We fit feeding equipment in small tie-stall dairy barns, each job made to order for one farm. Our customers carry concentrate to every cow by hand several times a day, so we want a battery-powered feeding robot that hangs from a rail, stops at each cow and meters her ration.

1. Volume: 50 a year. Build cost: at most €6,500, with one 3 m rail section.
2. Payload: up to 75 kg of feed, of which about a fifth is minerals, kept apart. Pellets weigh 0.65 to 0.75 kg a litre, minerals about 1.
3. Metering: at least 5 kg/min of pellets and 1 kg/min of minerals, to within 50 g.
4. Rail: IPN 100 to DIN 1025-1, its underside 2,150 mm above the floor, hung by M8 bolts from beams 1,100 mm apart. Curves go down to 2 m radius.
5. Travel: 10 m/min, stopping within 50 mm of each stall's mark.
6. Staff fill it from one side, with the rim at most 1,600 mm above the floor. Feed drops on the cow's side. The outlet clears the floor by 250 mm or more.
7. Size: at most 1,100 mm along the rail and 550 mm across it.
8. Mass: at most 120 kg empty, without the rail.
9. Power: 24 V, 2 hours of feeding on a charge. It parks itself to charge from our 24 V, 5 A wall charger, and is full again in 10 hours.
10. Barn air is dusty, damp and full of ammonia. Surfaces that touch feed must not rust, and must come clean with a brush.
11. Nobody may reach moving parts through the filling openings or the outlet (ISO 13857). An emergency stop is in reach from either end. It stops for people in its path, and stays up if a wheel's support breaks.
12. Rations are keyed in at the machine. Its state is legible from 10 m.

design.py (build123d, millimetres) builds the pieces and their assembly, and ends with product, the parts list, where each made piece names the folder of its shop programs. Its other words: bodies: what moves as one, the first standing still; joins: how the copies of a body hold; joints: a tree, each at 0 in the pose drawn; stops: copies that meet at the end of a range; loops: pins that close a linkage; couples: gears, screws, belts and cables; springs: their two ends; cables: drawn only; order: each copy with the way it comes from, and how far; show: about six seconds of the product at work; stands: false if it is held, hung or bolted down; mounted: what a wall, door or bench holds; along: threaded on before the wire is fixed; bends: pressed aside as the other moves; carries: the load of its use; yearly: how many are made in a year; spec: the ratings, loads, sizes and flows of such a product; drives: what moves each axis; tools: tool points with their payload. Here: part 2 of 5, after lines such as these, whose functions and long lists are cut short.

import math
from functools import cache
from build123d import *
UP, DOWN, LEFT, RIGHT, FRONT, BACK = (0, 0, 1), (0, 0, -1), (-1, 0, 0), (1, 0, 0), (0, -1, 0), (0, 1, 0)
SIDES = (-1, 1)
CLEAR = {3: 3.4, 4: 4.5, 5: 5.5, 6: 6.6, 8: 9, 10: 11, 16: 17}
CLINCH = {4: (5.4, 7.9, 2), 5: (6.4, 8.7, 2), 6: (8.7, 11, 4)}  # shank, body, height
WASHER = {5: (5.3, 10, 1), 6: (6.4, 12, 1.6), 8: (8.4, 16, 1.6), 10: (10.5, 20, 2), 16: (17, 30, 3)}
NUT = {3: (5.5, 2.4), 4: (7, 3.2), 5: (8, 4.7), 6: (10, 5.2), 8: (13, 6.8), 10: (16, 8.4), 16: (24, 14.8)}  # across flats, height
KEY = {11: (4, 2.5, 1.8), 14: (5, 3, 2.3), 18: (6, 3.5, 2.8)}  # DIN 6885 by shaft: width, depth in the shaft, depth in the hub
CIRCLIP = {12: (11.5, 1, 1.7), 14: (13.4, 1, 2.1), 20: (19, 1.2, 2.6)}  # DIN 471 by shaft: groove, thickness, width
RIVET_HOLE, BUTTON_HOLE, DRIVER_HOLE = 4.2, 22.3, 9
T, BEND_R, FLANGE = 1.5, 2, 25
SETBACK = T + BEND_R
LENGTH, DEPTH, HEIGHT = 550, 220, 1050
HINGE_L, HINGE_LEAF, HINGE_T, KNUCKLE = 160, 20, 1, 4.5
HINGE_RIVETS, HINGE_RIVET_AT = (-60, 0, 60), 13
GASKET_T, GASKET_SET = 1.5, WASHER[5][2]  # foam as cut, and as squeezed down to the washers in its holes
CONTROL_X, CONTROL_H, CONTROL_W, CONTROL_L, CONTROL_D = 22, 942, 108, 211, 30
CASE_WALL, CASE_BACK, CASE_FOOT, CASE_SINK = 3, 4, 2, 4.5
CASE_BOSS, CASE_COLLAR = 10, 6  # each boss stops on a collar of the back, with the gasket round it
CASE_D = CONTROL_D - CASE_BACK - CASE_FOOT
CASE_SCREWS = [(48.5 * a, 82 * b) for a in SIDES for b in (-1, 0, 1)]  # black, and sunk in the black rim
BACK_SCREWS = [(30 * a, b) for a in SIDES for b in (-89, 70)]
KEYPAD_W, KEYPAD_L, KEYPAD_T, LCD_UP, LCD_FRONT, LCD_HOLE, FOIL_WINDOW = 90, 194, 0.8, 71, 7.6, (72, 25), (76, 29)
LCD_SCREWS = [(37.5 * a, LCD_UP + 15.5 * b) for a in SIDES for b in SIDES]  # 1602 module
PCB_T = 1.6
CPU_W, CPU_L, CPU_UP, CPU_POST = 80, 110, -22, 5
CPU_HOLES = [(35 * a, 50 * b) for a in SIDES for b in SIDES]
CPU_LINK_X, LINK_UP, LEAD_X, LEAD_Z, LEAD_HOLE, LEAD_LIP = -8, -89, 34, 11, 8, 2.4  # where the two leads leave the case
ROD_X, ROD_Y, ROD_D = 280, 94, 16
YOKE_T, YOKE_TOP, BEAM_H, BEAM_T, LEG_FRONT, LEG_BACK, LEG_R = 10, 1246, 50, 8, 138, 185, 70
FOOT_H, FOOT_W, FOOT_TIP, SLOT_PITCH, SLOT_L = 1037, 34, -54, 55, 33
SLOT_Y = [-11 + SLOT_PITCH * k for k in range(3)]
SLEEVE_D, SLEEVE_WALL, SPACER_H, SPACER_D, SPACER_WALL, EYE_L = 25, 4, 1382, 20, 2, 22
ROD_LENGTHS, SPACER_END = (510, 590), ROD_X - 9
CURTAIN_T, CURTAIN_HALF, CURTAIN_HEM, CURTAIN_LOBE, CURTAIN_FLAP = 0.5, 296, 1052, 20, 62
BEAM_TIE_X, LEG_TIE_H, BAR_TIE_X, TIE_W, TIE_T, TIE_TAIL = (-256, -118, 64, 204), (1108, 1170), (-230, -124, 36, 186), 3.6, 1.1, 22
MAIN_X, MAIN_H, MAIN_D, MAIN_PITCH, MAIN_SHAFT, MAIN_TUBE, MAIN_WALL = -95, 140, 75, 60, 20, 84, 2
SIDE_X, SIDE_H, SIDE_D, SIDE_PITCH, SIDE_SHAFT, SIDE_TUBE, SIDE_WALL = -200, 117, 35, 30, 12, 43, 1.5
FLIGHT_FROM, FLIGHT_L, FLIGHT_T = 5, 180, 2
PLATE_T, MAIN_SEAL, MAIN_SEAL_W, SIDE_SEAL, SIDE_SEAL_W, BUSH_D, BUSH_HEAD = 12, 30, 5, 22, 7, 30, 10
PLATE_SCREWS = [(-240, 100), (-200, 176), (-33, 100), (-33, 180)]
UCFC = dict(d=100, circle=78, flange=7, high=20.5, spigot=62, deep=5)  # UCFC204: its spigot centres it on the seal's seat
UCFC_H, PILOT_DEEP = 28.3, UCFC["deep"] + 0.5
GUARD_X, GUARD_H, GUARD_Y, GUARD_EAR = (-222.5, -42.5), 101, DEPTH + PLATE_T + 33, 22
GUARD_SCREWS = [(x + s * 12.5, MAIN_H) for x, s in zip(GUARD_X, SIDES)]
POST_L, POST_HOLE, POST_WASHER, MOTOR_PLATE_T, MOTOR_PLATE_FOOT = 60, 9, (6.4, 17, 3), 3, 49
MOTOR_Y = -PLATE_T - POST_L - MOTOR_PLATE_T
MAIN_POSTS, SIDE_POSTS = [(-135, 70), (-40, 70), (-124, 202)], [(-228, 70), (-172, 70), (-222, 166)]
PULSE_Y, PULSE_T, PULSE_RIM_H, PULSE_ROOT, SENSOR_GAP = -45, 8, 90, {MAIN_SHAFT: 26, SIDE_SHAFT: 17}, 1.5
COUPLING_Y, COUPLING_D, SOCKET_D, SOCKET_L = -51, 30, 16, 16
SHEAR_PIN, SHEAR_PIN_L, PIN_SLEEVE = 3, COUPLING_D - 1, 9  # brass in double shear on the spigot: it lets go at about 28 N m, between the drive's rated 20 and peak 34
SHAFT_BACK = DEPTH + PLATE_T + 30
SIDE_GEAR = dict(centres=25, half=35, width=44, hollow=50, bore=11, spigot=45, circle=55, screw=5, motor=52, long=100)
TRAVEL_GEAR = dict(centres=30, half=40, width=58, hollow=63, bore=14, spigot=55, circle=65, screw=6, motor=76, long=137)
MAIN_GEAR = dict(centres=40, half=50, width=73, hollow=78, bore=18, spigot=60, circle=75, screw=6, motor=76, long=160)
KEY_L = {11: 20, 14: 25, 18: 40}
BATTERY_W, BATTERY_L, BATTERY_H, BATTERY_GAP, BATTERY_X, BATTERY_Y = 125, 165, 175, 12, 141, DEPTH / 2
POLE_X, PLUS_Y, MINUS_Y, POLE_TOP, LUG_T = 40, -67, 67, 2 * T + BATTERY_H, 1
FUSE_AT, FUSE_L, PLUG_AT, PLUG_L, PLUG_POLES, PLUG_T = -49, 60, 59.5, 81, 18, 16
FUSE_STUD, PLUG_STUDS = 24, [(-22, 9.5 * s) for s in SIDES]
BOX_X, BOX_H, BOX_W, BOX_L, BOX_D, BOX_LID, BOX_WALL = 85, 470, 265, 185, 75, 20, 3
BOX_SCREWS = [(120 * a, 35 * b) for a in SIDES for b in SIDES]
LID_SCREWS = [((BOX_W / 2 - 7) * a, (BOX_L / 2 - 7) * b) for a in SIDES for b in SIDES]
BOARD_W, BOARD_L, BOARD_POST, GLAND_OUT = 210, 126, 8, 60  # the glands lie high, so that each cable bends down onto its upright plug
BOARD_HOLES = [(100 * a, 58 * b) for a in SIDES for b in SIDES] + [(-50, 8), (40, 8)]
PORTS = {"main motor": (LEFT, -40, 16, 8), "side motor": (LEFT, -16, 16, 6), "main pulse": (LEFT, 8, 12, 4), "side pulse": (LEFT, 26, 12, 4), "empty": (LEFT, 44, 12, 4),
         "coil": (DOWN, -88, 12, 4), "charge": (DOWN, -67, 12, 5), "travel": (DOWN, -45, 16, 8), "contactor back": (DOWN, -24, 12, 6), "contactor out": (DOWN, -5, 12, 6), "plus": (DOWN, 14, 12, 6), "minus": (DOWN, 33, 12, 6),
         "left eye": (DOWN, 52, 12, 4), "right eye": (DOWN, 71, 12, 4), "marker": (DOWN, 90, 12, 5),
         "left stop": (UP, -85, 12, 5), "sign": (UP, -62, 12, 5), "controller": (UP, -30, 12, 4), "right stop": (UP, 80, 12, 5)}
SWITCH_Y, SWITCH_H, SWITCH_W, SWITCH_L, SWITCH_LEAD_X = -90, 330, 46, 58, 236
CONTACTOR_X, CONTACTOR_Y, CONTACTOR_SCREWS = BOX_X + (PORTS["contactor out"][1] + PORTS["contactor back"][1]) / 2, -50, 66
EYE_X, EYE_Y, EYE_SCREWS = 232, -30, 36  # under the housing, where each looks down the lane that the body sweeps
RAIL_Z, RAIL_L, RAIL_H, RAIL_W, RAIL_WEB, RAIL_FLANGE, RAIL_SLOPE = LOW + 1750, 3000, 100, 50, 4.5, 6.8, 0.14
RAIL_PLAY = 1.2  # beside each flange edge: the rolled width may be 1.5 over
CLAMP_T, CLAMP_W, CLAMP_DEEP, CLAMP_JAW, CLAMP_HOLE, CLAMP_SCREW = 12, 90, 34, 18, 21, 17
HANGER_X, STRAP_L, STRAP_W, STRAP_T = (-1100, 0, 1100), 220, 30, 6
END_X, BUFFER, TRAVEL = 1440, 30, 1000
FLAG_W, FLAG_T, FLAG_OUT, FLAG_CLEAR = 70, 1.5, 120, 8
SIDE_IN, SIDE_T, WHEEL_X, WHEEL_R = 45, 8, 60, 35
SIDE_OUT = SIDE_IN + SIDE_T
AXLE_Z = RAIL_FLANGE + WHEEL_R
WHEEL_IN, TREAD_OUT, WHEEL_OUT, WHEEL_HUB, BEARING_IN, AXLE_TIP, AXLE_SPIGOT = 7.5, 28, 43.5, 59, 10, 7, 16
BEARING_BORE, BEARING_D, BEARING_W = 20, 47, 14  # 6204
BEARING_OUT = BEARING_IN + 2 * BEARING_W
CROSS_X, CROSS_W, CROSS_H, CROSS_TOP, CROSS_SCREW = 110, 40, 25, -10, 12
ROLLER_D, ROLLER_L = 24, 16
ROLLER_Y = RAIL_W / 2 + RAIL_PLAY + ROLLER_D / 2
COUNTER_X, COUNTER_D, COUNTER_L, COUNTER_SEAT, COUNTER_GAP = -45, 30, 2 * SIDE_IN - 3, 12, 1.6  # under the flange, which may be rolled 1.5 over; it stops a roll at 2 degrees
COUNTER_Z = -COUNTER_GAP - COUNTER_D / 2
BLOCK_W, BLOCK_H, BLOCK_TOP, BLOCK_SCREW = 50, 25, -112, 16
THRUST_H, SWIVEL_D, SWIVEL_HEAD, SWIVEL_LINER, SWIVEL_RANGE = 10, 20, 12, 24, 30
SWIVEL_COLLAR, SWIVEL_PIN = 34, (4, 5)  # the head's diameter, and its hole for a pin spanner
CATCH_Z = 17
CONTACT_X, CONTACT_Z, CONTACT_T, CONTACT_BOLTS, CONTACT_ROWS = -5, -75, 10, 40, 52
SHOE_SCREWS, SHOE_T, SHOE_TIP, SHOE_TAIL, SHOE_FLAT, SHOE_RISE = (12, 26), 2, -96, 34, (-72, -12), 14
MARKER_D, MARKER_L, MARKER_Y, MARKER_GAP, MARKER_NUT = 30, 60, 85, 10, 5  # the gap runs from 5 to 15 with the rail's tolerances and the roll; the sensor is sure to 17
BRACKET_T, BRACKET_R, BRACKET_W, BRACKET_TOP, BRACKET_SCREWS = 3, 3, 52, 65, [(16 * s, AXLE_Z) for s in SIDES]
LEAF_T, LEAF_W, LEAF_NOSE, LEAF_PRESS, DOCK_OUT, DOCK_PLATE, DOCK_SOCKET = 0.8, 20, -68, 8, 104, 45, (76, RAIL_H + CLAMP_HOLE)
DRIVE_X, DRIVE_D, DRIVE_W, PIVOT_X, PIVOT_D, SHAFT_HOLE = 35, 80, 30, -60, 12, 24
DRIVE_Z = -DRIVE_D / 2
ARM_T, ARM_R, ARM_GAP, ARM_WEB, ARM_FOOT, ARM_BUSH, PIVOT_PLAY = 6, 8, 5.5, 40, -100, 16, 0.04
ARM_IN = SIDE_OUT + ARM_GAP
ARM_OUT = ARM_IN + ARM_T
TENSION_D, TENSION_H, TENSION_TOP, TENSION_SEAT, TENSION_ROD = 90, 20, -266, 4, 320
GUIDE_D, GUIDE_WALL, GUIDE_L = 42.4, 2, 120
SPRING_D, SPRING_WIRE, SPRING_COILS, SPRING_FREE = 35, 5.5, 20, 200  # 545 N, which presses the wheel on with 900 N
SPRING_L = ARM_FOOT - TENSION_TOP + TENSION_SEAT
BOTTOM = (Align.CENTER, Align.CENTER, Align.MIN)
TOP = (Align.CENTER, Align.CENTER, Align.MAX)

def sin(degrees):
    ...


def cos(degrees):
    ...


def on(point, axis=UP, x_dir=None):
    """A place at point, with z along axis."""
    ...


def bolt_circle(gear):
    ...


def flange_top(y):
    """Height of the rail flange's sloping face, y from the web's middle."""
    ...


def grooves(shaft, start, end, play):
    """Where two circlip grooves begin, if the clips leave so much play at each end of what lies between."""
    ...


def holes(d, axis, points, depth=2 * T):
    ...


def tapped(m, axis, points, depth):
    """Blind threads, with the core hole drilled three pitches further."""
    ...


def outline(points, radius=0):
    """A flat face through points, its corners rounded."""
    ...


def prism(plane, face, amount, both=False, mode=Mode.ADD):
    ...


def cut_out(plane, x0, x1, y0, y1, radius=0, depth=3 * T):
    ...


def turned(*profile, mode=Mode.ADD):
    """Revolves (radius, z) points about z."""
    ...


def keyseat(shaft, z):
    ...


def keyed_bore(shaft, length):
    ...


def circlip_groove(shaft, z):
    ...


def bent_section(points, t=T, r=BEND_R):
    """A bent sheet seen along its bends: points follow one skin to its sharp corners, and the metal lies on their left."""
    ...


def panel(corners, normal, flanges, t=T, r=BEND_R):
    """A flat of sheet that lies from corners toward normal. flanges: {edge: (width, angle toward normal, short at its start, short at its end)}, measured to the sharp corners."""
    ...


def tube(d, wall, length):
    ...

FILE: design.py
# Controller; z points to the reader, y up

@cache
def make_controller_case():
    """Open at z = 0."""
    inside = CASE_D - CASE_WALL
    with BuildPart() as case:
        Box(CONTROL_W, CONTROL_L, CASE_D, align=BOTTOM)
        fillet(case.edges().filter_by(Axis.Z), 6)
        fillet(case.edges().group_by(Axis.Z)[-1], 2)
        cut_out(Plane.XY, CASE_WALL - CONTROL_W / 2, CONTROL_W / 2 - CASE_WALL, CASE_WALL - CONTROL_L / 2, CONTROL_L / 2 - CASE_WALL, 3, inside)
        for points, d, length in ((CASE_SCREWS, CASE_BOSS, inside), (LCD_SCREWS, 5, LCD_FRONT - 2), ([(x, CPU_UP + y) for x, y in CPU_HOLES], 7, CPU_POST + 2)):
            with Locations(*[(x, y, inside) for x, y in points]):
                Cylinder(d / 2, length, align=TOP)
        holes(3.6, UP, [(x, y, 0) for x, y in CASE_SCREWS], CASE_D)  # ISO 273 coarse: both halves are printed
        holes(6.5, UP, [(x, y, CASE_D) for x, y in CASE_SCREWS], CASE_SINK)
        holes(1.7, UP, [(x, y, inside - LCD_FRONT + 2) for x, y in LCD_SCREWS], 6)
        holes(2.3, UP, [(x, CPU_UP + y, inside - CPU_POST - 2) for x, y in CPU_HOLES], 8.4)
        cut_out(Plane.XY.offset(CASE_D), -LCD_HOLE[0] / 2, LCD_HOLE[0] / 2, LCD_UP - LCD_HOLE[1] / 2, LCD_UP + LCD_HOLE[1] / 2, depth=CASE_WALL + LCD_FRONT - 2)
        cut_out(Plane.XY.offset(CASE_D), -13, 13, 38, 40.5, depth=CASE_WALL)  # for the keypad's tail
        holes(LEAD_HOLE, BACK, [(LEAD_X, -CONTROL_L / 2, LEAD_Z)], CASE_WALL)
    return case.part


def case_outline(inset):
    x, y = CONTROL_W / 2 - inset, CONTROL_L / 2 - inset
    return outline([(-x, -y), (x, -y), (x, y), (-x, y)], 6 - inset)


@cache
def make_controller_back():
    """Its feet stand on z = 0 and lift it over the rivet heads. The gasket lies round its raised middle."""
    top = CASE_FOOT + CASE_BACK
    with BuildPart() as back:
        prism(Plane.XY.offset(CASE_FOOT), case_outline(0), CASE_BACK - GASKET_SET)
        prism(Plane.XY.offset(top), case_outline(CASE_WALL), -GASKET_SET)
        with Locations(*[(x, y, top) for x, y in CASE_SCREWS]):
            Cylinder(CASE_BOSS / 2 + 0.4, GASKET_SET, align=TOP, mode=Mode.SUBTRACT)
            Cylinder(CASE_COLLAR / 2, GASKET_SET, align=TOP)
        for points, d in ((BACK_SCREWS, 12), (CASE_SCREWS, 9)):
            with Locations(*points):
                Cylinder(d / 2, CASE_FOOT, align=BOTTOM)
        holes(CLEAR[4], UP, [(x, y, 0) for x, y in BACK_SCREWS], top)
        holes(4, UP, [(x, y, 0) for x, y in CASE_SCREWS], top)  # for heat-set inserts
        holes(LEAD_HOLE, UP, [(CPU_LINK_X, LINK_UP, 0)], top)
        holes(LEAD_HOLE + 6, UP, [(CPU_LINK_X, LINK_UP, top)], CASE_BACK - CASE_WALL)
        with Locations((0, 0, top)):
            with GridLocations(0, CONTROL_L - 2 * CASE_WALL - 2.6, 1, 2):
                Box(80, 2, 1.5, align=BOTTOM)  # ribs that locate the case
            with GridLocations(CONTROL_W - 2 * CASE_WALL - 2.6, 82, 2, 2):
                Box(2, 50, 1.5, align=BOTTOM)
    return back.part


@cache
def make_case_gasket():
    """A frame, with an eye that seals each screw's hole."""
    with BuildPart() as gasket:
        prism(Plane.XY, case_outline(0), GASKET_T)
        prism(Plane.XY, case_outline(CASE_WALL), GASKET_T, mode=Mode.SUBTRACT)
        with Locations(*CASE_SCREWS):
            Cylinder(CASE_BOSS / 2, GASKET_T, align=BOTTOM)
            Hole(CASE_COLLAR / 2 + 0.1)
    return gasket.part


def bare_board(width, length, mounts):
    with BuildPart() as board:
        prism(Plane.XY, outline([(-width / 2, -length / 2), (width / 2, -length / 2), (width / 2, length / 2), (-width / 2, length / 2)], 2), PCB_T)
        holes(3.2, UP, [(x, y, 0) for x, y in mounts])
    return board.part


@cache
def make_controller_board():
    return bare_board(CPU_W, CPU_L, CPU_HOLES)


@cache
def make_drive_board():
    return bare_board(BOARD_W, BOARD_L, BOARD_HOLES)


# Yoke, spacer bar and curtain

@cache
def make_yoke_plate():
    """A C with a slotted foot; x is the body's y, and y its height above the slots."""
    top, neck, foot = YOKE_TOP - FOOT_H, ROD_Y + SLEEVE_D / 2, FOOT_W / 2
    corners = [(FOOT_TIP, -foot), (LEG_BACK, -foot), (LEG_BACK, top), (neck, top), (neck, top - BEAM_H), (LEG_FRONT, top - BEAM_H), (LEG_FRONT, foot), (FOOT_TIP, foot)]
    with BuildPart() as plate:
        prism(Plane.XY, outline(corners, [foot - 1, 55, LEG_R, 0, 0, 22, 28, foot - 1]), YOKE_T / 2, both=True)
        with BuildSketch():
            with Locations(*[(y, 0) for y in SLOT_Y]):
                SlotOverall(SLOT_L, CLEAR[10])
        extrude(amount=YOKE_T, both=True, mode=Mode.SUBTRACT)
    return plate.part


@cache
def make_yoke_beam():
    with BuildPart() as beam:
        Box(2 * ROD_X - SLEEVE_D, BEAM_T, BEAM_H, align=TOP)
    return beam.part


@cache
def make_rod_sleeve():
    return tube(SLEEVE_D, SLEEVE_WALL, BEAM_H)


@cache
def make_spacer_eye():
    return tube(SLEEVE_D, SLEEVE_WALL, EYE_L)


@cache
def make_spacer_tube():
    with BuildPart() as bar:
        Cylinder(SPACER_D / 2, 2 * SPACER_END, rotation=(0, 90, 0))
        holes(SPACER_D - 2 * SPACER_WALL, RIGHT, [(0, 0, 0)], ROD_X)
        holes(SLEEVE_D, UP, [(s * ROD_X, 0, 0) for s in SIDES], SPACER_D)  # coped to the eyes
    return bar.part


@cache
def make_dust_curtain():
    """Lies over the backs of the yoke's plates; the origin is at the top of the beam's middle."""
    back, hem, start = LEG_BACK - ROD_Y, CURTAIN_HEM - YOKE_TOP, -BEAM_T / 2
    low, high = [h - YOKE_TOP for h in LEG_TIE_H]
    lobes = [(-CURTAIN_HALF, -LEG_R - 2), (-CURTAIN_HALF - CURTAIN_LOBE, (low + high) / 2), (-CURTAIN_HALF, low), (-CURTAIN_HALF - CURTAIN_LOBE - 8, hem), (CURTAIN_HALF, hem),
             (CURTAIN_HALF + CURTAIN_FLAP, (low + high) / 2), (CURTAIN_HALF + CURTAIN_FLAP, -LEG_R - 2)]
    with BuildPart() as curtain:
        prism(Plane.YZ, bent_section([(start, 0), (back, 0), (back, hem)], CURTAIN_T, LEG_R), CURTAIN_HALF, both=True)
        prism(Plane.XZ.offset(-back), outline(lobes, [0, 22, 8, 3, 0, 30, 15]), -CURTAIN_T)
        for s in SIDES:
            cut_out(Plane.XY, s * (ROD_X - 15), s * (CURTAIN_HALF + 1), start - 1, 15)  # round the rod's nut
        for x in BEAM_TIE_X:
            cut_out(Plane.XY, x - 3, x + 3, BEAM_T / 2 - 0.5, BEAM_T / 2 + 3)
        for x, h in [(s * ROD_X + k * (YOKE_T + TIE_T) / 2, h) for s in SIDES for k in SIDES for h in (low, high)]:
            cut_out(Plane.XZ.offset(-back), x - 1.5, x + 1.5, h - 3, h + 3)
    return curtain.part


# Metering screws; z runs from the front wall to the back

def helicoid(inner, outer, pitch, degrees):
    """A right-handed screw surface that passes through the x axis."""
    rise = pitch * degrees / 360
    return Face.make_surface_from_curves(*[Edge.make_helix(pitch, rise, r, (0, 0, -rise / 2)) for r in (inner, outer)]).rotate(Axis.Z, -degrees / 2)


def flight(shaft, d, pitch):
    """Half a turn, pressed from a ring sector."""
    with BuildPart() as piece:
        thicken(helicoid(shaft / 2 + 0.1, d / 2, pitch, 220), FLIGHT_T / 2, both=True)
        split(bisect_by=Plane.YZ.offset(0.3))  # root gap for the weld to the next flight
    return piece.part


@cache
def make_main_flight():
    return flight(MAIN_SHAFT, MAIN_D, MAIN_PITCH)


@cache
def make_side_flight():
    return flight(SIDE_SHAFT, SIDE_D, SIDE_PITCH)


MAIN_TIP = COUPLING_Y - SOCKET_L + 1
SIDE_STEP, SIDE_TIP = MOTOR_Y + 2.5, MOTOR_Y - SIDE_GEAR["width"] - 2
SIDE_END, SIDE_KEY, MAIN_KEY = DEPTH + PLATE_T + BUSH_HEAD + 6, MOTOR_Y - SIDE_GEAR["width"] / 2, MOTOR_Y - MAIN_GEAR["width"] / 2
SIDE_GROOVES = grooves(SIDE_SHAFT, -PLATE_T - BUSH_HEAD, DEPTH + PLATE_T + BUSH_HEAD, 0.8)
SHEAR_Y = COUPLING_Y - 7.5


@cache
def make_main_shaft():
    r, end = MAIN_SHAFT / 2, SOCKET_D / 2 - 0.025
    with BuildPart() as shaft:
        turned((0, MAIN_TIP), (end - 0.8, MAIN_TIP), (end, MAIN_TIP + 0.8), (end, COUPLING_Y), (r - 1, COUPLING_Y), (r, COUPLING_Y + 2), (r, SHAFT_BACK - 2), (r - 1, SHAFT_BACK), (0, SHAFT_BACK))
        holes(SHEAR_PIN + 0.1, RIGHT, [(0, 0, SHEAR_Y)], r)
    return shaft.part


@cache
def make_side_shaft():
    r, end = SIDE_SHAFT / 2, SIDE_GEAR["bore"] / 2 - 0.01
    with BuildPart() as shaft:
        turned((0, SIDE_TIP), (end - 0.8, SIDE_TIP), (end, SIDE_TIP + 0.8), (end, SIDE_STEP + 1), (r, SIDE_STEP + 2.5), (r, SIDE_END - 1.5), (r - 0.6, SIDE_END), (0, SIDE_END))
        for z in SIDE_GROOVES:
            circlip_groove(SIDE_SHAFT, z)
        keyseat(SIDE_GEAR["bore"], SIDE_KEY)
    return shaft.part


COUPLING_STEP, COUPLING_TIP = MOTOR_Y + 2.5, MOTOR_Y - MAIN_GEAR["width"] + 10


@cache
def make_coupling():
    """A keyed stub with a socket; the shear pin crosses the socket."""
    r, stub, socket = COUPLING_D / 2, MAIN_GEAR["bore"] / 2 - 0.01, SOCKET_D / 2
    with BuildPart() as coupling:
        turned((0, COUPLING_TIP), (stub - 1, COUPLING_TIP), (stub, COUPLING_TIP + 1), (stub, COUPLING_STEP + 0.5), (r - 0.5, COUPLING_STEP + 0.5), (r, COUPLING_STEP + 1), (r, COUPLING_Y - 0.5), (r - 0.5, COUPLING_Y),
               (socket + 0.5, COUPLING_Y), (socket, COUPLING_Y - 0.5), (socket, COUPLING_Y - SOCKET_L), (0, COUPLING_Y - SOCKET_L))
        holes(SHEAR_PIN + 0.1, RIGHT, [(0, 0, SHEAR_Y)], r)
        keyseat(MAIN_GEAR["bore"], MAIN_KEY)
    return coupling.part


@cache
def make_shear_pin():
    with BuildPart() as pin:
        Cylinder(SHEAR_PIN / 2, SHEAR_PIN_L)
    return pin.part


def pulse_wheel(shaft, rim, teeth):
    """It sits on the screw's own shaft, so a broken shear pin or key stops the count."""
    root = PULSE_ROOT[shaft]
    with BuildPart() as wheel:
        with BuildSketch():
            Circle(rim)
            with PolarLocations(root + rim / 2, teeth):
                RectangleRounded(rim, 13, 3, mode=Mode.SUBTRACT)
            Circle(shaft / 2 + 0.15, mode=Mode.SUBTRACT)
        extrude(amount=PULSE_T / 2, both=True)
        holes(5, BACK, [(0, root, 0)], root)  # set screw
    return wheel.part


@cache
def make_main_pulse_wheel():
    return pulse_wheel(MAIN_SHAFT, MAIN_H - PULSE_RIM_H, 8)


@cache
def make_side_pulse_wheel():
    return pulse_wheel(SIDE_SHAFT, SIDE_H - PULSE_RIM_H, 4)


def bearing_plate(left, right, low, high, outer):
    """In the body's x and height, from z = 0 to PLATE_T; the bearing's pilot and the seal's seat are bored together from z = outer."""
    with BuildPart() as plate:
        prism(Plane.XY, outline([(left, low), (right, low), (right, high), (left, high)], 6), PLATE_T)
        holes(MAIN_SHAFT + 5, UP, [(MAIN_X, MAIN_H, 0)], PLATE_T)
        holes(MAIN_SEAL, UP, [(MAIN_X, MAIN_H, outer)], PILOT_DEEP + MAIN_SEAL_W)
        holes(UCFC["spigot"], UP, [(MAIN_X, MAIN_H, outer)], PILOT_DEEP)
        holes(BUSH_D, UP, [(SIDE_X, SIDE_H, 0)], PLATE_T)
        holes(10, UP, [(MAIN_X + x, MAIN_H + h, 0) for x, h in bolt_circle(UCFC)], PLATE_T)  # tapped
        holes(CLEAR[6], UP, [(x, h, 0) for x, h in PLATE_SCREWS], PLATE_T)
    return plate.part


@cache
def make_front_bearing_plate():
    with BuildPart() as plate:
        add(bearing_plate(-249, -23, 61, 210, PLATE_T))
        holes(6, UP, [(x, h, 0) for x, h in MAIN_POSTS + SIDE_POSTS], PLATE_T)  # tapped
    return plate.part


@cache
def make_rear_bearing_plate():
    with BuildPart() as plate:
        add(bearing_plate(-249, -20, MAIN_H - UCFC["d"] / 2, MAIN_H + UCFC["d"] / 2, 0))
        holes(6, UP, [(x, h, 0) for x, h in GUARD_SCREWS], PLATE_T)  # tapped
    return plate.part


@cache
def make_bearing_guard():
    """Keeps tongues, hay and neck ropes off both shafts' rear ends; z counts from the main screw's axis."""
    (left, right), foot, half = GUARD_X, DEPTH + PLATE_T, GUARD_H / 2
    with BuildPart() as guard:
        prism(Plane.XY, bent_section([(left - GUARD_EAR, foot), (left, foot), (left, GUARD_Y), (right, GUARD_Y), (right, foot), (right + GUARD_EAR, foot)]), half - BEND_R, both=True)
        prism(Plane.YZ.offset(left + BEND_R), bent_section([(DEPTH + 0.5, half), (GUARD_Y, half), (GUARD_Y, -half), (DEPTH + 0.5, -half)]), right - left - 2 * BEND_R)
        for x, s in zip(GUARD_X, SIDES):
            for k in SIDES:
                cut_out(Plane.XZ.offset(-foot), x - s, x + s * (GUARD_EAR + 1), k * 25, k * half, depth=SETBACK + 0.5)  # round the plate's screws
        holes(CLEAR[6], BACK, [(x, foot, 0) for x, _ in GUARD_SCREWS])
    return guard.part


@cache
def make_side_bush():
    """Pressed into a bearing plate from z = 0 down; the lip seal sits in its inner end."""
    r, bore = BUSH_D / 2 + 0.04, SIDE_SHAFT / 2 + 0.075
    with BuildPart() as bush:
        turned((SIDE_SEAL / 2, -PLATE_T), (r - 0.6, -PLATE_T), (r, 1 - PLATE_T), (r, 0), (18, 0), (18, BUSH_HEAD), (bore, BUSH_HEAD), (bore, SIDE_SEAL_W - PLATE_T), (SIDE_SEAL / 2, SIDE_SEAL_W - PLATE_T))
    return bush.part


def motor_plate(corners, x, h, gear, posts):
    """In the body's x and height; the gearbox seats on z = 0, and the foot carries the pulse sensor.
    The holes for the posts are wide, and their screws are tightened last: the gearbox lines up on its own shaft."""
    with BuildPart() as plate:
        add(panel([(a, b, 0) for a, b in corners], DOWN, {0: (PULSE_Y - MOTOR_Y + 11, 90, 0, 0)}, MOTOR_PLATE_T, MOTOR_PLATE_T))
        holes(gear["spigot"] + 0.3, UP, [(x, h, 0)])
        holes(CLEAR[gear["screw"]], UP, [(x + a, h + b, 0) for a, b in bolt_circle(gear)])
        holes(8.5, BACK, [(x, MOTOR_PLATE_FOOT, MOTOR_Y - PULSE_Y)])
        holes(POST_HOLE, UP, [(a, b, 0) for a, b in posts])
    return plate.part


@cache
def make_main_motor_plate():
    return motor_plate([(-147, MOTOR_PLATE_FOOT), (-28, MOTOR_PLATE_FOOT), (-28, 82), (-56, 180), (-112, 214), (-136, 214), (-147, 180)], MAIN_X, MAIN_H, MAIN_GEAR, MAIN_POSTS)


@cache
def make_side_motor_plate():
    return motor_plate([(-240, MOTOR_PLATE_FOOT), (-160, MOTOR_PLATE_FOOT), (-160, 140), (-210, 178), (-240, 178)], SIDE_X, SIDE_H, SIDE_GEAR, SIDE_POSTS)


# Trolleys

CROSS_Z, BLOCK_Z = CROSS_TOP - CROSS_H / 2 - 1, BLOCK_TOP - BLOCK_H / 2
CROSS_SCREWS = [(s * CROSS_X + k * CROSS_SCREW, CROSS_Z) for s in SIDES for k in SIDES]
PIN_HOLES = [(PIVOT_X, DRIVE_Z), (COUNTER_X, COUNTER_Z)]
CONTACT_HOLES = [(CONTACT_X + s * CONTACT_BOLTS / 2, CONTACT_Z) for s in SIDES]


@cache
def make_trolley_plate():
    """x along the rail, y up from its underside; one plate serves all four places."""
    ear, foot = CROSS_X + CROSS_W / 2 + 3, BLOCK_TOP - BLOCK_H
    half = [(BLOCK_W / 2 + 8, foot), (90, CROSS_TOP - CROSS_H - 1), (ear, CROSS_TOP - CROSS_H - 1), (ear, CROSS_TOP - 1), (92, CROSS_TOP - 1), (WHEEL_X + 24, AXLE_Z + 24)]
    with BuildPart() as plate:
        prism(Plane.XY, outline(half + [(-x, y) for x, y in half[::-1]], 6), SIDE_T / 2, both=True)
        for d, points in ((AXLE_SPIGOT, [(s * WHEEL_X, AXLE_Z) for s in SIDES]), (CLEAR[10], [(0, CATCH_Z)]), (PIVOT_D, PIN_HOLES), (SHAFT_HOLE, [(DRIVE_X, DRIVE_Z)]),
                          (CLEAR[6], CROSS_SCREWS + CONTACT_HOLES), (CLEAR[8], [(s * BLOCK_SCREW, BLOCK_Z) for s in SIDES]), (6, BRACKET_SCREWS)):
            holes(d, UP, [(x, y, 0) for x, y in points], SIDE_T)
    return plate.part


@cache
def make_cross_block():
    """Spaces the plates and carries two guide rollers; the middle hole takes the tension rod."""
    with BuildPart() as block:
        Box(CROSS_W, 2 * SIDE_IN, CROSS_H, align=TOP)
        tapped(6, BACK, [(k * CROSS_SCREW, s * SIDE_IN, CROSS_Z - CROSS_TOP) for s in SIDES for k in SIDES], 14)
        tapped(6, UP, [(0, s * ROLLER_Y, 0) for s in SIDES], 13)
        holes(8.5, UP, [(0, 0, 0)], CROSS_H)
    return block.part


@cache
def make_hanger_block():
    with BuildPart() as block:
        Box(BLOCK_W, 2 * SIDE_IN, BLOCK_H, align=TOP)
        tapped(8, BACK, [(k * BLOCK_SCREW, s * SIDE_IN, -BLOCK_H / 2) for s in SIDES for k in SIDES], 15)
        holes(SWIVEL_LINER, UP, [(0, 0, 0)], BLOCK_H)
    return block.part


def tread(y):
    return AXLE_Z - flange_top(y) + 0.02


@cache
def make_running_wheel():
    """Coned to the rail's flange; z counts outward from the rail's middle."""
    seat, rim, hub, lip = BEARING_D / 2 - 0.01, tread(RAIL_W / 2), WHEEL_HUB / 2, BEARING_D / 2 - 3  # the seat is N7, as the outer rings turn under load
    with BuildPart() as wheel:
        turned((lip, WHEEL_IN), (tread(WHEEL_IN) - 0.8, WHEEL_IN), (tread(WHEEL_IN + 1), WHEEL_IN + 1), (rim, RAIL_W / 2), (rim, TREAD_OUT - 1), (rim - 1, TREAD_OUT), (hub + 1, TREAD_OUT), (hub, TREAD_OUT + 1),
               (hub, WHEEL_OUT - 1), (hub - 1, WHEEL_OUT), (seat + 0.8, WHEEL_OUT), (seat, WHEEL_OUT - 0.8), (seat, BEARING_IN), (lip, BEARING_IN))
        with Locations((0, 0, BEARING_OUT)):
            Cylinder(49.5 / 2, 1.85, align=BOTTOM, mode=Mode.SUBTRACT)  # DIN 472 groove
    return wheel.part


@cache
def make_wheel_axle():
    r, spigot, end = BEARING_BORE / 2, AXLE_SPIGOT / 2 - 0.02, SIDE_OUT - 1
    with BuildPart() as axle:
        turned((0, AXLE_TIP), (r - 0.6, AXLE_TIP), (r, AXLE_TIP + 0.6), (r, BEARING_OUT), (13, BEARING_OUT), (13, SIDE_IN), (spigot, SIDE_IN), (spigot, end - 0.6), (spigot - 0.6, end), (0, end))
        circlip_groove(BEARING_BORE, BEARING_IN - 1.3)
        tapped(10, UP, [(0, 0, end)], 20)
    return axle.part


@cache
def make_guide_roller():
    r, top = ROLLER_D / 2, ROLLER_L - 0.5
    with BuildPart() as roller:
        turned((4.1, 0), (r - 1, 0), (r, 1), (r, top - 1), (r - 1, top), (4.1, top))
    return roller.part


@cache
def make_counter_roller():
    """Runs just under the rail, across its whole width; a flanged bush is pressed into each end."""
    r, end, seat = COUNTER_D / 2, COUNTER_L / 2, PIVOT_D / 2 + 1
    half = [(seat - 0.5, end - COUNTER_SEAT), (seat, end - COUNTER_SEAT), (seat, end - 0.4), (seat + 0.4, end), (r - 1, end), (r, end - 1)]
    with BuildPart() as roller:
        turned(*half, *[(x, -z) for x, z in half[::-1]])
    return roller.part


@cache
def make_sensor_bracket():
    """Its back lies on a trolley plate, z = 0; y counts up from the rail's underside."""
    out = MARKER_Y - SIDE_OUT
    with BuildPart() as bracket:
        prism(Plane.YZ, bent_section([(AXLE_Z - 10, 0), (BRACKET_TOP, 0), (BRACKET_TOP, out + 23)], BRACKET_T, BRACKET_R), BRACKET_W / 2, both=True)
        holes(CLEAR[6], UP, [(x, y, 0) for x, y in BRACKET_SCREWS], BRACKET_T)
        holes(MARKER_D + 0.5, BACK, [(0, BRACKET_TOP, out)], BRACKET_T)
    return bracket.part


SWIVEL_GROOVE = -THRUST_H - BLOCK_H - 0.5 - CIRCLIP[SWIVEL_D][1] - 0.1


@cache
def make_swivel_bush():
    """Tapped for the rod, whose lock nut bears on the solid head; the head lies on the thrust bearing at z = 0, and a circlip keeps it from lifting."""
    r, rim, foot = SWIVEL_D / 2 - 0.015, SWIVEL_COLLAR / 2, SWIVEL_GROOVE - 2.5
    with BuildPart() as bush:
        turned((ROD_D / 2, foot), (r - 0.5, foot), (r, foot + 0.5), (r, 0), (rim, 0), (rim, SWIVEL_HEAD - 1), (rim - 1, SWIVEL_HEAD), (ROD_D / 2, SWIVEL_HEAD))
        circlip_groove(SWIVEL_D, SWIVEL_GROOVE)
        holes(SWIVEL_PIN[0], RIGHT, [(rim, 0, SWIVEL_HEAD / 2)], SWIVEL_PIN[1])
    return bush.part


@cache
def make_contact_block():
    half = CONTACT_ROWS / 2 + 12
    with BuildPart() as block:
        prism(Plane.XY, outline([(SHOE_TIP - 6, -half), (SHOE_TAIL + 1, -half), (SHOE_TAIL + 1, half), (SHOE_TIP - 6, half)], 5), CONTACT_T)
        holes(CLEAR[6], UP, [(s * CONTACT_BOLTS / 2, 0, 0) for s in SIDES], CONTACT_T)
        holes(4, UP, [(x, s * CONTACT_ROWS / 2, 0) for x in SHOE_SCREWS for s in SIDES], CONTACT_T)  # tapped
    return block.part

@cache
def make_charging_contact():
    """A shoe whose ramp ends on the block; at home a leaf of the station rides up onto it."""
    with BuildPart() as shoe:
        prism(Plane.XZ, bent_section([(SHOE_TIP, 0.5), *[(x, SHOE_RISE) for x in SHOE_FLAT], (2, 0), (SHOE_TAIL, 0)], SHOE_T), 8, both=True)
        holes(CLEAR[4], UP, [(x, 0, 0) for x in SHOE_SCREWS])
    return shoe.part


# Travel drive

@cache
def make_drive_arm():
    """A fork round the trolley, with the gearbox on its rear cheek and the spring under its web."""
    start, end = CROSS_X - ARM_WEB / 2, CROSS_X + ARM_WEB / 2
    neck = ARM_FOOT + ARM_R + ARM_T + 4
    corners = [(PIVOT_X - 16, DRIVE_Z - 14), (DRIVE_X - 20, DRIVE_Z - 42), (start, neck), (end, neck), (end, neck + 14), (DRIVE_X + 30, DRIVE_Z + 43), (DRIVE_X - 24, DRIVE_Z + 43), (PIVOT_X - 16, DRIVE_Z + 14)]
    with BuildPart() as arm:
        prism(Plane.YZ.offset(start), bent_section([(-ARM_OUT, neck), (-ARM_OUT, ARM_FOOT), (ARM_OUT, ARM_FOOT), (ARM_OUT, neck)], ARM_T, ARM_R), ARM_WEB)
        for y in (-ARM_IN, ARM_OUT):
            prism(Plane.XZ.offset(-y), outline(corners, [12, 0, 0, 0, 10, 30, 30, 12]), ARM_T)
            holes(PIVOT_D, BACK, [(PIVOT_X, y, DRIVE_Z)], ARM_T)
        holes(ARM_BUSH, BACK, [(DRIVE_X, -ARM_IN, DRIVE_Z)], ARM_T)
        holes(TRAVEL_GEAR["spigot"] + 0.3, BACK, [(DRIVE_X, ARM_IN, DRIVE_Z)], ARM_T)
        holes(CLEAR[6], BACK, [(DRIVE_X + a, ARM_IN, DRIVE_Z + b) for a, b in bolt_circle(TRAVEL_GEAR)], ARM_T)
        holes(17, UP, [(CROSS_X, 0, ARM_FOOT)], ARM_T)
    return arm.part


GEAR_MID = ARM_OUT + TRAVEL_GEAR["width"] / 2
DRIVE_GROOVES = grooves(TRAVEL_GEAR["bore"], -ARM_OUT - 1, GEAR_MID + TRAVEL_GEAR["hollow"] / 2, 0.6)
PIVOT_GROOVES = grooves(PIVOT_D, -ARM_OUT, ARM_OUT, 0.6)
COUNTER_GROOVES = grooves(PIVOT_D, -SIDE_OUT, SIDE_OUT, 0.3)


def grooved_pin(d, seats, play=0):
    r, start, end = (d - play) / 2, seats[0] - 3, seats[1] + 4
    with BuildPart() as pin:
        turned((0, start), (r - 0.8, start), (r, start + 0.8), (r, end - 0.8), (r - 0.8, end), (0, end))
        for z in seats:
            circlip_groove(d, z)
    return pin.part


@cache
def make_drive_shaft():
    with BuildPart() as shaft:
        add(grooved_pin(TRAVEL_GEAR["bore"], DRIVE_GROOVES))
        for z in (0, GEAR_MID):
            keyseat(TRAVEL_GEAR["bore"], z)
    return shaft.part


@cache
def make_arm_pin():
    return grooved_pin(PIVOT_D, PIVOT_GROOVES, PIVOT_PLAY)


@cache
def make_counter_pin():
    return grooved_pin(PIVOT_D, COUNTER_GROOVES, PIVOT_PLAY)


@cache
def make_drive_spring():
    return tube(SPRING_D, SPRING_WIRE, SPRING_L)


@cache
def make_spring_sleeve():
    return tube(GUIDE_D, GUIDE_WALL, GUIDE_L)


@cache
def make_tension_wheel():
    """Screwed up the tension rod, it sets the drive wheel's grip; its top is z = 0."""
    r, seat = TENSION_D / 2, GUIDE_D / 2 + 0.15
    with BuildPart() as wheel:
        turned((4, -TENSION_H), (r - 10, -TENSION_H), (r, 4 - TENSION_H), (r, -9), (seat + 7, 0), (seat, 0), (seat, -TENSION_SEAT), (4, -TENSION_SEAT))
    return wheel.part


# Rail fittings

@cache
def make_rail_clamp():
    """Slides over one flange, as a hanger on top or an end stop below; y = 0 is the flange's outer face."""
    toe, jaw = RAIL_W / 2 + RAIL_PLAY, 9
    slot = [(toe, -2), (toe, flange_top(toe)), (jaw, flange_top(jaw)), (jaw, CLAMP_JAW)]
    side = [(CLAMP_W / 2, CLAMP_JAW), (CLAMP_W / 2, -12), (CLAMP_SCREW + 11, -CLAMP_DEEP)]
    corners = side + [(-x, y) for x, y in side[::-1]]
    with BuildPart() as clamp:
        prism(Plane.XY, outline(slot + corners + [(-x, y) for x, y in slot[::-1]], [0] * 4 + [4] * 6 + [0] * 4), CLAMP_T / 2, both=True)
        holes(CLEAR[8], UP, [(0, -CLAMP_HOLE, 0)], CLAMP_T)
        holes(6, BACK, [(s * CLAMP_SCREW, -CLAMP_DEEP, 0) for s in SIDES], CLAMP_DEEP)  # tapped
        holes(CLEAR[6], BACK, [(s * CLAMP_SCREW, -CLAMP_DEEP, 0) for s in SIDES], CLAMP_DEEP / 2)
    return clamp.part


@cache
def make_hanger_strap():
    """From a rail clamp up to the barn's ceiling."""
    with BuildPart() as strap:
        with BuildSketch():
            with Locations((0, STRAP_L / 2)):
                SlotCenterToCenter(STRAP_L, STRAP_W - 6, rotation=90)
        extrude(amount=STRAP_T)
        holes(CLEAR[8], UP, [(0, 0, 0), (0, STRAP_L, 0)], STRAP_T)
    return strap.part


@cache
def make_flag():
    """Lies on the rail, anywhere along it; a rail clamp at x = 0 pinches its tongue."""
    half, near, far = RAIL_W / 2 - 1, -FLAG_CLEAR, -FLAG_CLEAR - FLAG_W
    corners = [(CLAMP_T, -half), (CLAMP_T, half), (near, half), (near, FLAG_OUT), (far, FLAG_OUT), (far, half), (near - 20, -half)]
    with BuildPart() as flag:
        prism(Plane.XY, outline(corners, [3, 3, 1, 8, 8, 8, 8]), FLAG_T)
    return flag.part


@cache
def make_dock_bracket():
    """Hangs from a rail clamp, stands on the rail's top, and holds the home station's block beside the trolley's path."""
    back, leg, top, half = DOCK_OUT + BRACKET_T, DOCK_OUT - 18, RAIL_H + 2 * CLAMP_HOLE, CONTACT_ROWS / 2 + 12
    corners = [(back, CONTACT_Z - half), (back, top), (-RAIL_W / 2, top), (-RAIL_W / 2, RAIL_H), (leg - 20, RAIL_H), (leg, RAIL_H - 20), (leg, CONTACT_Z - half)]
    wide, narrow = -CONTACT_BOLTS / 2 - 12, DOCK_PLATE - 20
    with BuildPart() as bracket:
        add(panel([(DOCK_PLATE + BRACKET_T, y, z) for y, z in corners], LEFT, {0: (DOCK_PLATE + BRACKET_T - wide, 90, 0, 0)}, BRACKET_T, BRACKET_R))
        prism(Plane.XZ.offset(-back), outline([(wide, CONTACT_Z + 12), (narrow, CONTACT_Z + 2 * half), (narrow, top), (wide, top)]), BRACKET_T, mode=Mode.SUBTRACT)
        holes(CLEAR[6], BACK, [(s * CONTACT_BOLTS / 2, back, CONTACT_Z) for s in SIDES], BRACKET_T)
        holes(CLEAR[8], RIGHT, [(DOCK_PLATE, 0, RAIL_H + CLAMP_HOLE)], BRACKET_T)
        holes(16.2, RIGHT, [(DOCK_PLATE, *DOCK_SOCKET)], BRACKET_T)
    return bracket.part


@cache
def make_dock_leaf():
    """As it stands free; the shoe presses its nose back, with 5 N."""
    rise = DOCK_OUT - SIDE_OUT - 2 * CONTACT_T - SHOE_RISE - SHOE_T + LEAF_PRESS - LEAF_T
    with BuildPart() as leaf:
        prism(Plane.XZ, bent_section([(LEAF_NOSE - 12, rise - 5), (LEAF_NOSE, rise), (2, 0), (SHOE_TAIL, 0)], LEAF_T), LEAF_W / 2, both=True)
        holes(CLEAR[4], UP, [(x, 0, 0) for x in SHOE_SCREWS])
    return leaf.part


# Standard parts; screws bear on z = 0 and point down, nuts and washers stand on z = 0

def hexagon(flats, z0, z1):
    with BuildSketch(Plane.XY.offset(z0)) as face:
        RegularPolygon(flats / 2, 6, major_radius=False)
    extrude(face.sketch, z1 - z0)


def socket(flats, top, depth):
    with BuildSketch(Plane.XY.offset(top)) as face:
        RegularPolygon(flats / 2, 6, major_radius=False)
    extrude(face.sketch, -depth, mode=Mode.SUBTRACT)


def shank(m, length, top=0):
    turned((0, -length), (0.4 * m, -length), (m / 2, 0.1 * m - length), (m / 2, top), (0, top))


def ring(bore, d, z0, z1):
    turned((bore / 2, z0), (d / 2, z0), (d / 2, z1), (bore / 2, z1))


@cache
def make_cap_screw(m, length):
    head, key = {3: (5.5, 2.5), 4: (7, 3), 5: (8.5, 4), 6: (10, 5), 10: (16, 8)}[m]
    with BuildPart() as screw:
        shank(m, length)
        turned((0, 0), (head / 2, 0), (head / 2, 0.9 * m), (head / 2 - 0.1 * m, m), (0, m))
        socket(key, m, 0.55 * m)
    return screw.part


@cache
def make_button_screw(m, length):
    head, high, key = {4: (7.6, 2.2, 2.5), 5: (9.5, 2.75, 3), 6: (10.5, 3.3, 4), 8: (14, 4.4, 5)}[m]
    with BuildPart() as screw:
        shank(m, length)
        turned((0, 0), (head / 2, 0), (head / 2, 0.15 * high), (0.42 * head, 0.6 * high), (0.25 * head, high), (0, high))
        socket(key, high, 0.7 * high)
    return screw.part


@cache
def make_pan_screw(m, length):
    head, high = {2.2: (4.2, 1.8), 2.9: (5.5, 2.4), 3: (5.6, 2.4), 4: (8, 3.1)}[m]
    with BuildPart() as screw:
        shank(m, length)
        turned((0, 0), (head / 2, 0), (head / 2, 0.45 * high), (0.3 * head, high), (0, high))
        with Locations((0, 0, high)), PolarLocations(0, 2, angular_range=180):
            Box(m, 0.2 * m, 0.8 * m, mode=Mode.SUBTRACT)
    return screw.part


@cache
def make_bolt(m, length):
    with BuildPart() as bolt:
        shank(m, length)
        hexagon(NUT[m][0], 0, {5: 3.5, 6: 4, 8: 5.3, 10: 6.4}[m])
    return bolt.part


@cache
def make_set_screw(m, length):
    with BuildPart() as screw:
        shank(m, length)
        socket(m / 2, 0, m / 2)
    return screw.part


@cache
def make_shoulder_screw():
    with BuildPart() as screw:
        shank(6, 11)
        turned((0, 0), (4, 0), (4, ROLLER_L), (6.5, ROLLER_L), (6.5, ROLLER_L + 5.5), (0, ROLLER_L + 5.5))
        socket(4, ROLLER_L + 5.5, 3.3)
    return screw.part


@cache
def make_rod(m, length):
    with BuildPart() as rod:
        shank(m, length)
    return rod.part


@cache
def make_nut(m, high=None, flats=None, collar=0):
    flats, high = flats or NUT[m][0], high or NUT[m][1]
    with BuildPart() as nut:
        hexagon(flats, 0, high)
        turned((0, 0), (flats / 2, 0), (0.6 * flats, 0.06 * flats), (0.6 * flats, high - 0.06 * flats), (flats / 2, high), (0, high), mode=Mode.INTERSECT)
        if collar:
            Cylinder(0.46 * flats, high + collar, align=BOTTOM)  # holds the nylon insert
        Hole(m / 2)
    return nut.part


def make_lock_nut(m):
    return make_nut(m, collar={3: 1.6, 4: 1.8}.get(m, 0.3 * m))


@cache
def make_cap_nut():
    """M10; it shuts a yoke bolt's end off from the feed. The bolt itself stays plain steel, for the lid's magnet."""
    with BuildPart() as nut:
        hexagon(NUT[10][0], 0, 8)
        turned((0, 0), (7.8, 0), (7.8, 11), (5, 16.5), (0, 18))
        holes(10, UP, [(0, 0, 0)], 13)
    return nut.part


@cache
def make_ring(bore, d, high):
    with BuildPart() as washer:
        ring(bore, d, 0, high)
    return washer.part


def make_washer(m):
    return make_ring(*WASHER[m])


@cache
def make_insert():
    with BuildPart() as insert:
        ring(3, 4, -4, 0)
    return insert.part


@cache
def make_clinch_nut(m):
    neck, body, high = CLINCH[m]
    with BuildPart() as nut:
        turned((m / 2, -0.9), (neck / 2, -0.9), (neck / 2, 0), (body / 2, 0), (body / 2, high), (m / 2, high))
    return nut.part


@cache
def make_rivet(grip):
    """A 4 mm blind rivet, as set."""
    with BuildPart() as rivet:
        turned((0, 0.5), (1.2, 0.5), (1.2, 1.6), (2.9, 1.2), (4.2, 0.5), (4.2, 0), (2, 0), (2, -grip), (2.9, -grip - 0.6), (2.9, -grip - 2), (1.8, -grip - 5), (0, -grip - 5))
    return rivet.part


@cache
def make_disc(d, high):
    with BuildPart() as disc:
        Cylinder(d / 2, high, align=BOTTOM)
    return disc.part


@cache
def make_motor_post():
    with BuildPart() as post:
        shank(6, 10)
        hexagon(NUT[6][0], 0, POST_L)
        holes(6, UP, [(0, 0, POST_L)], 14)
    return post.part


@cache
def make_key(shaft):
    """Lies on z = 0, along x."""
    with BuildPart() as key:
        with BuildSketch():
            SlotOverall(KEY_L[shaft], KEY[shaft][0])
        extrude(amount=KEY[shaft][0])
    return key.part


@cache
def make_circlip(inner, outer, thick):
    with BuildPart() as clip:
        ring(inner, outer, 0, thick)
        Box(outer, inner / 6, 3 * thick, align=(Align.MIN, Align.CENTER, Align.CENTER), mode=Mode.SUBTRACT)
    return clip.part


def make_shaft_clip(shaft):
    groove, thick, width = CIRCLIP[shaft]
    return make_circlip(groove, groove + 2 * width, thick)


@cache
def make_lip_seal(shaft, d, width):
    r, rim = shaft / 2, d / 2
    with BuildPart() as seal:
        turned((r + 1.5, 0), (rim, 0), (rim, width), (rim - 1.5, width), (rim - 1.5, 2), (r + 2.2, 2), (r + 2.2, width - 0.5), (r + 1.4, width - 0.5), (r, width - 2), (r + 1.4, 2))
    return seal.part


@cache
def make_flanged_bush(shaft):
    r = shaft / 2
    with BuildPart() as bush:
        turned((r + 0.03, -11), (r + 1, -11), (r + 1, 0), (r + 4, 0), (r + 4, 1), (r + 0.03, 1))
    return bush.part


@cache
def make_thrust_race():
    """Housing washer, balls and cage of a 51104."""
    with BuildPart() as race:
        ring(21, 35, 0, 3)
        ring(23.5, 31.5, 3, THRUST_H - 3)
    return race.part


@cache
def make_thrust_washer():
    with BuildPart() as washer:
        ring(SWIVEL_D, 35, THRUST_H - 3, THRUST_H)
    return washer.part


@cache
def make_flange_bearing():
    """Housing and outer ring of a UCFC204."""
    rim, spigot, foot, top = UCFC["d"] / 2, UCFC["spigot"] / 2 - 0.02, -UCFC["deep"], UCFC["high"]
    with BuildPart() as housing:
        turned((22, foot), (spigot - 0.5, foot), (spigot, foot + 0.5), (spigot, 0), (rim, 0), (rim, UCFC["flange"]), (29.5, UCFC["flange"]), (28, top), (22, top),
               (22, 18.5), (14.15, 18.5), (14.15, 14), (17.05, 14), (17.05, 6), (14.15, 6), (14.15, 1.5), (22, 1.5))
        holes(12, UP, [(x, y, 0) for x, y in bolt_circle(UCFC)], UCFC["flange"])
        with Locations(on((0, 26, 14), BACK)):
            Cylinder(3, 11, align=BOTTOM)  # grease nipple
    return housing.part


GRUBS = [on((15 * cos(a), 15 * sin(a), UCFC_H - 4.2), (cos(a), sin(a), 0), UP) for a in (30, 150)]


@cache
def make_flange_bearing_ring():
    with BuildPart() as inner:
        ring(MAIN_SHAFT, 28.2, UCFC_H - 31, UCFC_H)
        ring(MAIN_SHAFT, 34, 6.05, 13.95)  # the balls
        with Locations(*GRUBS):
            Hole(3, 7)
    return inner.part


# Bought units

def gearmotor(centres, half, width, hollow, bore, spigot, circle, screw, motor, long):
    """Worm gearbox and motor; it seats on z = 0, and the motor stands along y, beside the output."""
    neck, worm = half + 12, 0.36 * width
    with BuildPart() as case:
        prism(Plane.XY, outline([(-half, -half), (centres + worm + 5, -half), (centres + worm + 5, half), (-half, half)], 10), width)
        for z in (0.25 * width, 0.5 * width, 0.75 * width):
            cut_out(Plane.XY.offset(z), -half, 4 - half, 10 - half, half - 10, depth=2.5)  # between the cooling ribs
        with Locations((0, 0, width / 2)):
            Cylinder(spigot / 2, hollow - 1)
        with Locations(on((centres, 0, width / 2), BACK)):
            Cylinder(worm + 3, neck, align=BOTTOM)
        with Locations(on((centres, neck, width / 2), BACK)):
            Cylinder(motor / 2, long - 4, align=BOTTOM)
        fillet(case.edges().group_by(Axis.Y)[-1], 6)
        with Locations(on((centres, neck + long - 20, width / 2), LEFT)):
            Cylinder(7, motor / 2 + 6, align=BOTTOM)  # cable outlet
        holes(bore + 11.1, UP, [(0, 0, width / 2)], hollow)
        holes(1.3 * centres + 0.1, UP, [(0, 0, width / 2)], 8.05)
        holes(screw, UP, [(x, y, 0) for x, y in bolt_circle(dict(circle=circle))], 2 * screw)
    return case.part


def hollow_shaft(gear):
    with BuildPart() as output:
        with Locations((0, 0, gear["width"] / 2)):
            Cylinder(gear["bore"] / 2 + 5.5, gear["hollow"])
            Cylinder(0.65 * gear["centres"], 16)  # worm wheel
            keyed_bore(gear["bore"], gear["hollow"])
        mouth, bore = (gear["width"] - gear["hollow"]) / 2, gear["bore"] / 2
        turned((0, mouth), (bore + 1, mouth), (bore, mouth + 1), (0, mouth + 1), mode=Mode.SUBTRACT)  # lead-in
    return output.part


@cache
def make_main_gearmotor():
    return gearmotor(**MAIN_GEAR)


@cache
def make_side_gearmotor():
    return gearmotor(**SIDE_GEAR)


@cache
def make_travel_gearmotor():
    return gearmotor(**TRAVEL_GEAR)


@cache
def make_drive_hub():
    with BuildPart() as hub:
        Cylinder(DRIVE_D / 2 - 8, DRIVE_W)
        Cylinder(15, DRIVE_W / 2 + 12, align=BOTTOM)
        keyed_bore(TRAVEL_GEAR["bore"], DRIVE_W)
        holes(6, BACK, [(0, 15, DRIVE_W / 2 + 6)], 10)
    return hub.part


@cache
def make_drive_tyre():
    with BuildPart() as tyre:
        ring(DRIVE_D - 16, DRIVE_D, -DRIVE_W / 2, DRIVE_W / 2)
    return tyre.part


@cache
def make_rail():
    quarter = [(RAIL_W / 2, 0), (RAIL_W / 2, flange_top(RAIL_W / 2)), (RAIL_WEB / 2, flange_top(RAIL_WEB / 2))]
    half = quarter + [(y, RAIL_H - z) for y, z in quarter[::-1]]
    with BuildPart() as rail:
        prism(Plane.YZ, outline(half + [(-y, z) for y, z in half[::-1]], [0, 2.7, 4.5, 4.5, 2.7, 0] * 2), RAIL_L / 2, both=True)
    return rail.part


@cache
def make_buffer_stud():
    with BuildPart() as stud:
        shank(8, 23)
        Cylinder(BUFFER / 2, 2, align=BOTTOM)
    return stud.part


@cache
def make_buffer():
    with BuildPart() as rubber:
        turned((0, 2), (BUFFER / 2, 2), (BUFFER / 2, BUFFER - 3), (BUFFER / 2 - 3, BUFFER), (0, BUFFER))
    return rubber.part


def hinge_leaf(back, first):
    """The pin is z; the leaf runs along x, its back toward y = back."""
    with BuildPart() as leaf:
        with Locations((HINGE_LEAF / 2, back * (KNUCKLE - HINGE_T) / 2)):
            Box(HINGE_LEAF, HINGE_T, HINGE_L)
        Cylinder(KNUCKLE / 2, HINGE_L)
        with Locations(*[(0, 0, z) for z in range(first * 20 + 10 - HINGE_L // 2, HINGE_L // 2, 40)]):
            Box(KNUCKLE + 0.6, KNUCKLE + 0.6, 20.2, mode=Mode.SUBTRACT)
    return leaf.part


@cache
def make_fixed_leaf():
    with BuildPart() as leaf:
        add(hinge_leaf(-1, 0))
        Cylinder(1.25, HINGE_L)
        holes(RIVET_HOLE, BACK, [(HINGE_RIVET_AT, 0, z) for z in HINGE_RIVETS])
    return leaf.part


@cache
def make_moving_leaf():
    with BuildPart() as leaf:
        add(hinge_leaf(1, 1))
        Hole(1.28)
    return leaf.part


@cache
def make_knob():
    with BuildPart() as knob:
        Cylinder(6, 8, align=BOTTOM)
        with Locations((0, 0, 7)), PolarLocations(0, 2, 45, 180):
            Box(28, 6, 6, align=BOTTOM)
        fillet(knob.edges().filter_by(Axis.Z).filter_by(lambda e: e.center().X ** 2 + e.center().Y ** 2 > 100), 2.5)
        holes(5, UP, [(0, 0, 0)], 9.5)
    return knob.part


@cache
def make_stop_body():
    with BuildPart() as body:
        turned((0, -13), (11, -13), (11, 0), (14.75, 0), (14.75, 10), (13.75, 11), (9.15, 11), (9.15, 5), (0, 5))
    return body.part


@cache
def make_stop_head():
    with BuildPart() as head:
        with Locations((0, 0, 22)):
            Cylinder(20, 13, align=BOTTOM)
        fillet(head.edges().group_by(Axis.Z)[-1], 7)
        with Locations((0, 0, 10)):
            Cylinder(9.1, 13, align=BOTTOM)
    return head.part


@cache
def make_stop_contacts():
    with BuildPart() as contacts:
        with Locations((0, 0, -13)):
            Box(29.5, 29.5, 6, align=TOP)
        with Locations((0, 0, -19)), GridLocations(10, 0, 2, 1):
            Box(9.7, 38, 28, align=TOP)
    return contacts.part


@cache
def make_main_switch():
    """Goes in from behind the panel, whose back is z = 0."""
    with BuildPart() as switch:
        Box(SWITCH_W, SWITCH_W, SWITCH_L, align=TOP)
        fillet(switch.edges().filter_by(Axis.Z), 5)
        Cylinder(11, 10, align=BOTTOM)
        Box(6, 20, 24, align=BOTTOM)
    return switch.part


@cache
def make_sensor(d, length):
    """A threaded barrel, with its face at z = 0 and its cable at the top."""
    with BuildPart() as sensor:
        turned((0, 0), (d / 2, 0), (d / 2, length - 4), (3, length - 4), (2.5, length), (0, length))
    return sensor.part


@cache
def make_obstacle_sensor():
    with BuildPart() as sensor:
        Box(30, EYE_SCREWS + 12, 16, align=BOTTOM)
        fillet(sensor.edges().filter_by(Axis.Z), 3)
        with Locations(on((15, 0, 8), RIGHT)):
            Cylinder(7, 4)  # transducer
        holes(CLEAR[4], UP, [(0, s * EYE_SCREWS / 2, 0) for s in SIDES], 16)
    return sensor.part


@cache
def make_battery():
    with BuildPart() as battery:
        Box(BATTERY_W - 2, BATTERY_L - 2, BATTERY_H, align=BOTTOM)
        with Locations((0, 0, BATTERY_H)):
            Box(BATTERY_W, BATTERY_L, 20, align=TOP)
        fillet(battery.edges().filter_by(Axis.Z), 4)
        holes(5, UP, [(POLE_X, y, BATTERY_H) for y in (PLUS_Y, MINUS_Y)], 11)
    return battery.part


@cache
def make_fuse():
    """A holder with a lead at each end, and the blade fuse under its cap; the stud passes through plastic only."""
    with BuildPart() as fuse:
        Box(FUSE_L, 20, PLUG_T, align=BOTTOM)
        with Locations((-6, 0, PLUG_T)):
            Box(38, 15, 22, align=BOTTOM)
        fillet(fuse.edges().filter_by(Axis.Z), 3)
        holes(CLEAR[3], UP, [(FUSE_STUD, 0, 0)], PLUG_T)
    return fuse.part


@cache
def make_battery_plug():
    """Both halves, mated; the batteries' half is screwed down."""
    with BuildPart() as plug:
        Box(PLUG_L, 35, PLUG_T, align=BOTTOM)
        fillet(plug.edges().filter_by(Axis.X), 2)
        cut_out(Plane.XY.offset(PLUG_T), -0.5, 0.5, -18, 18, depth=1)
        holes(CLEAR[3], UP, [(x, y, 0) for x, y in PLUG_STUDS], PLUG_T)
    return plug.part


@cache
def make_dock_socket():
    with BuildPart() as plug:
        turned((0, -14), (6, -14), (6, -10), (8, -10), (8, 0), (10.5, 0), (10.5, 2), (8, 2), (8, 10), (6.5, 10), (6.5, 1), (0, 1))
    return plug.part


@cache
def make_lug():
    with BuildPart() as lug:
        with BuildSketch():
            with Locations((4, 0)):
                SlotOverall(18, 10)
            Circle(2.65, mode=Mode.SUBTRACT)
        extrude(amount=LUG_T)
        with Locations(on((9, 0, 4.3), RIGHT)):
            Cylinder(4, 12, align=BOTTOM)
    return lug.part


@cache
def make_contactor():
    with BuildPart() as contactor:
        Box(34, 50, 60, align=BOTTOM)
        Box(20, CONTACTOR_SCREWS + 12, 3, align=BOTTOM)
        with Locations((0, -GLAND_OUT - CONTACTOR_Y, 60)):
            Box(30, 14, 6, align=BOTTOM)  # terminals
        holes(CLEAR[4], UP, [(0, s * CONTACTOR_SCREWS / 2, 0) for s in SIDES])
    return contactor.part


def port(name):
    """A gland's place on the power box, whose floor is z = 0 and whose y is up."""
    wall, along, _, _ = PORTS[name]
    return on((-BOX_W / 2, along, GLAND_OUT), LEFT) if wall == LEFT else on((along, wall[2] * BOX_L / 2, GLAND_OUT), (0, wall[2], 0))


def box_half(depth):
    with BuildPart() as half:
        Box(BOX_W, BOX_L, depth, align=BOTTOM)
        fillet(half.edges().filter_by(Axis.Z), 7)
        cut_out(Plane.XY.offset(depth), BOX_WALL - BOX_W / 2, BOX_W / 2 - BOX_WALL, BOX_WALL - BOX_L / 2, BOX_L / 2 - BOX_WALL, 4, depth - BOX_WALL)
        with Locations(*LID_SCREWS):
            Cylinder(5.5, depth, align=BOTTOM)
    return half.part


@cache
def make_power_box():
    with BuildPart() as box:
        add(box_half(BOX_D))
        with Locations(*BOARD_HOLES):
            Cylinder(3.5, BOARD_POST, align=BOTTOM)
        holes(3, UP, [(x, y, BOARD_POST) for x, y in BOARD_HOLES], 8)
        holes(4, UP, [(x, y, BOX_D) for x, y in LID_SCREWS], 12)
        holes(CLEAR[4], UP, [(x, y, 0) for x, y in BOX_SCREWS], BOX_WALL)
        for name, (_, _, thread, _) in PORTS.items():
            with Locations(port(name)):
                Hole(thread / 2, BOX_WALL)
    return box.part


@cache
def make_power_box_lid():
    with BuildPart() as lid:
        add(box_half(BOX_LID))
        holes(CLEAR[4], UP, [(x, y, 0) for x, y in LID_SCREWS], BOX_LID)
    return lid.part


@cache
def make_gland(thread):
    flats, high = thread + 3, thread + 9
    with BuildPart() as gland:
        turned((0, -8), (thread / 2, -8), (thread / 2, 5.5), (flats / 2 + 1, 5.5), (flats / 2 + 1, high - 5), (thread / 2 - 0.5, high), (0, high))
        hexagon(flats, 0, 3.5)
        Hole(0.3 * thread - 0.4)
    return gland.part
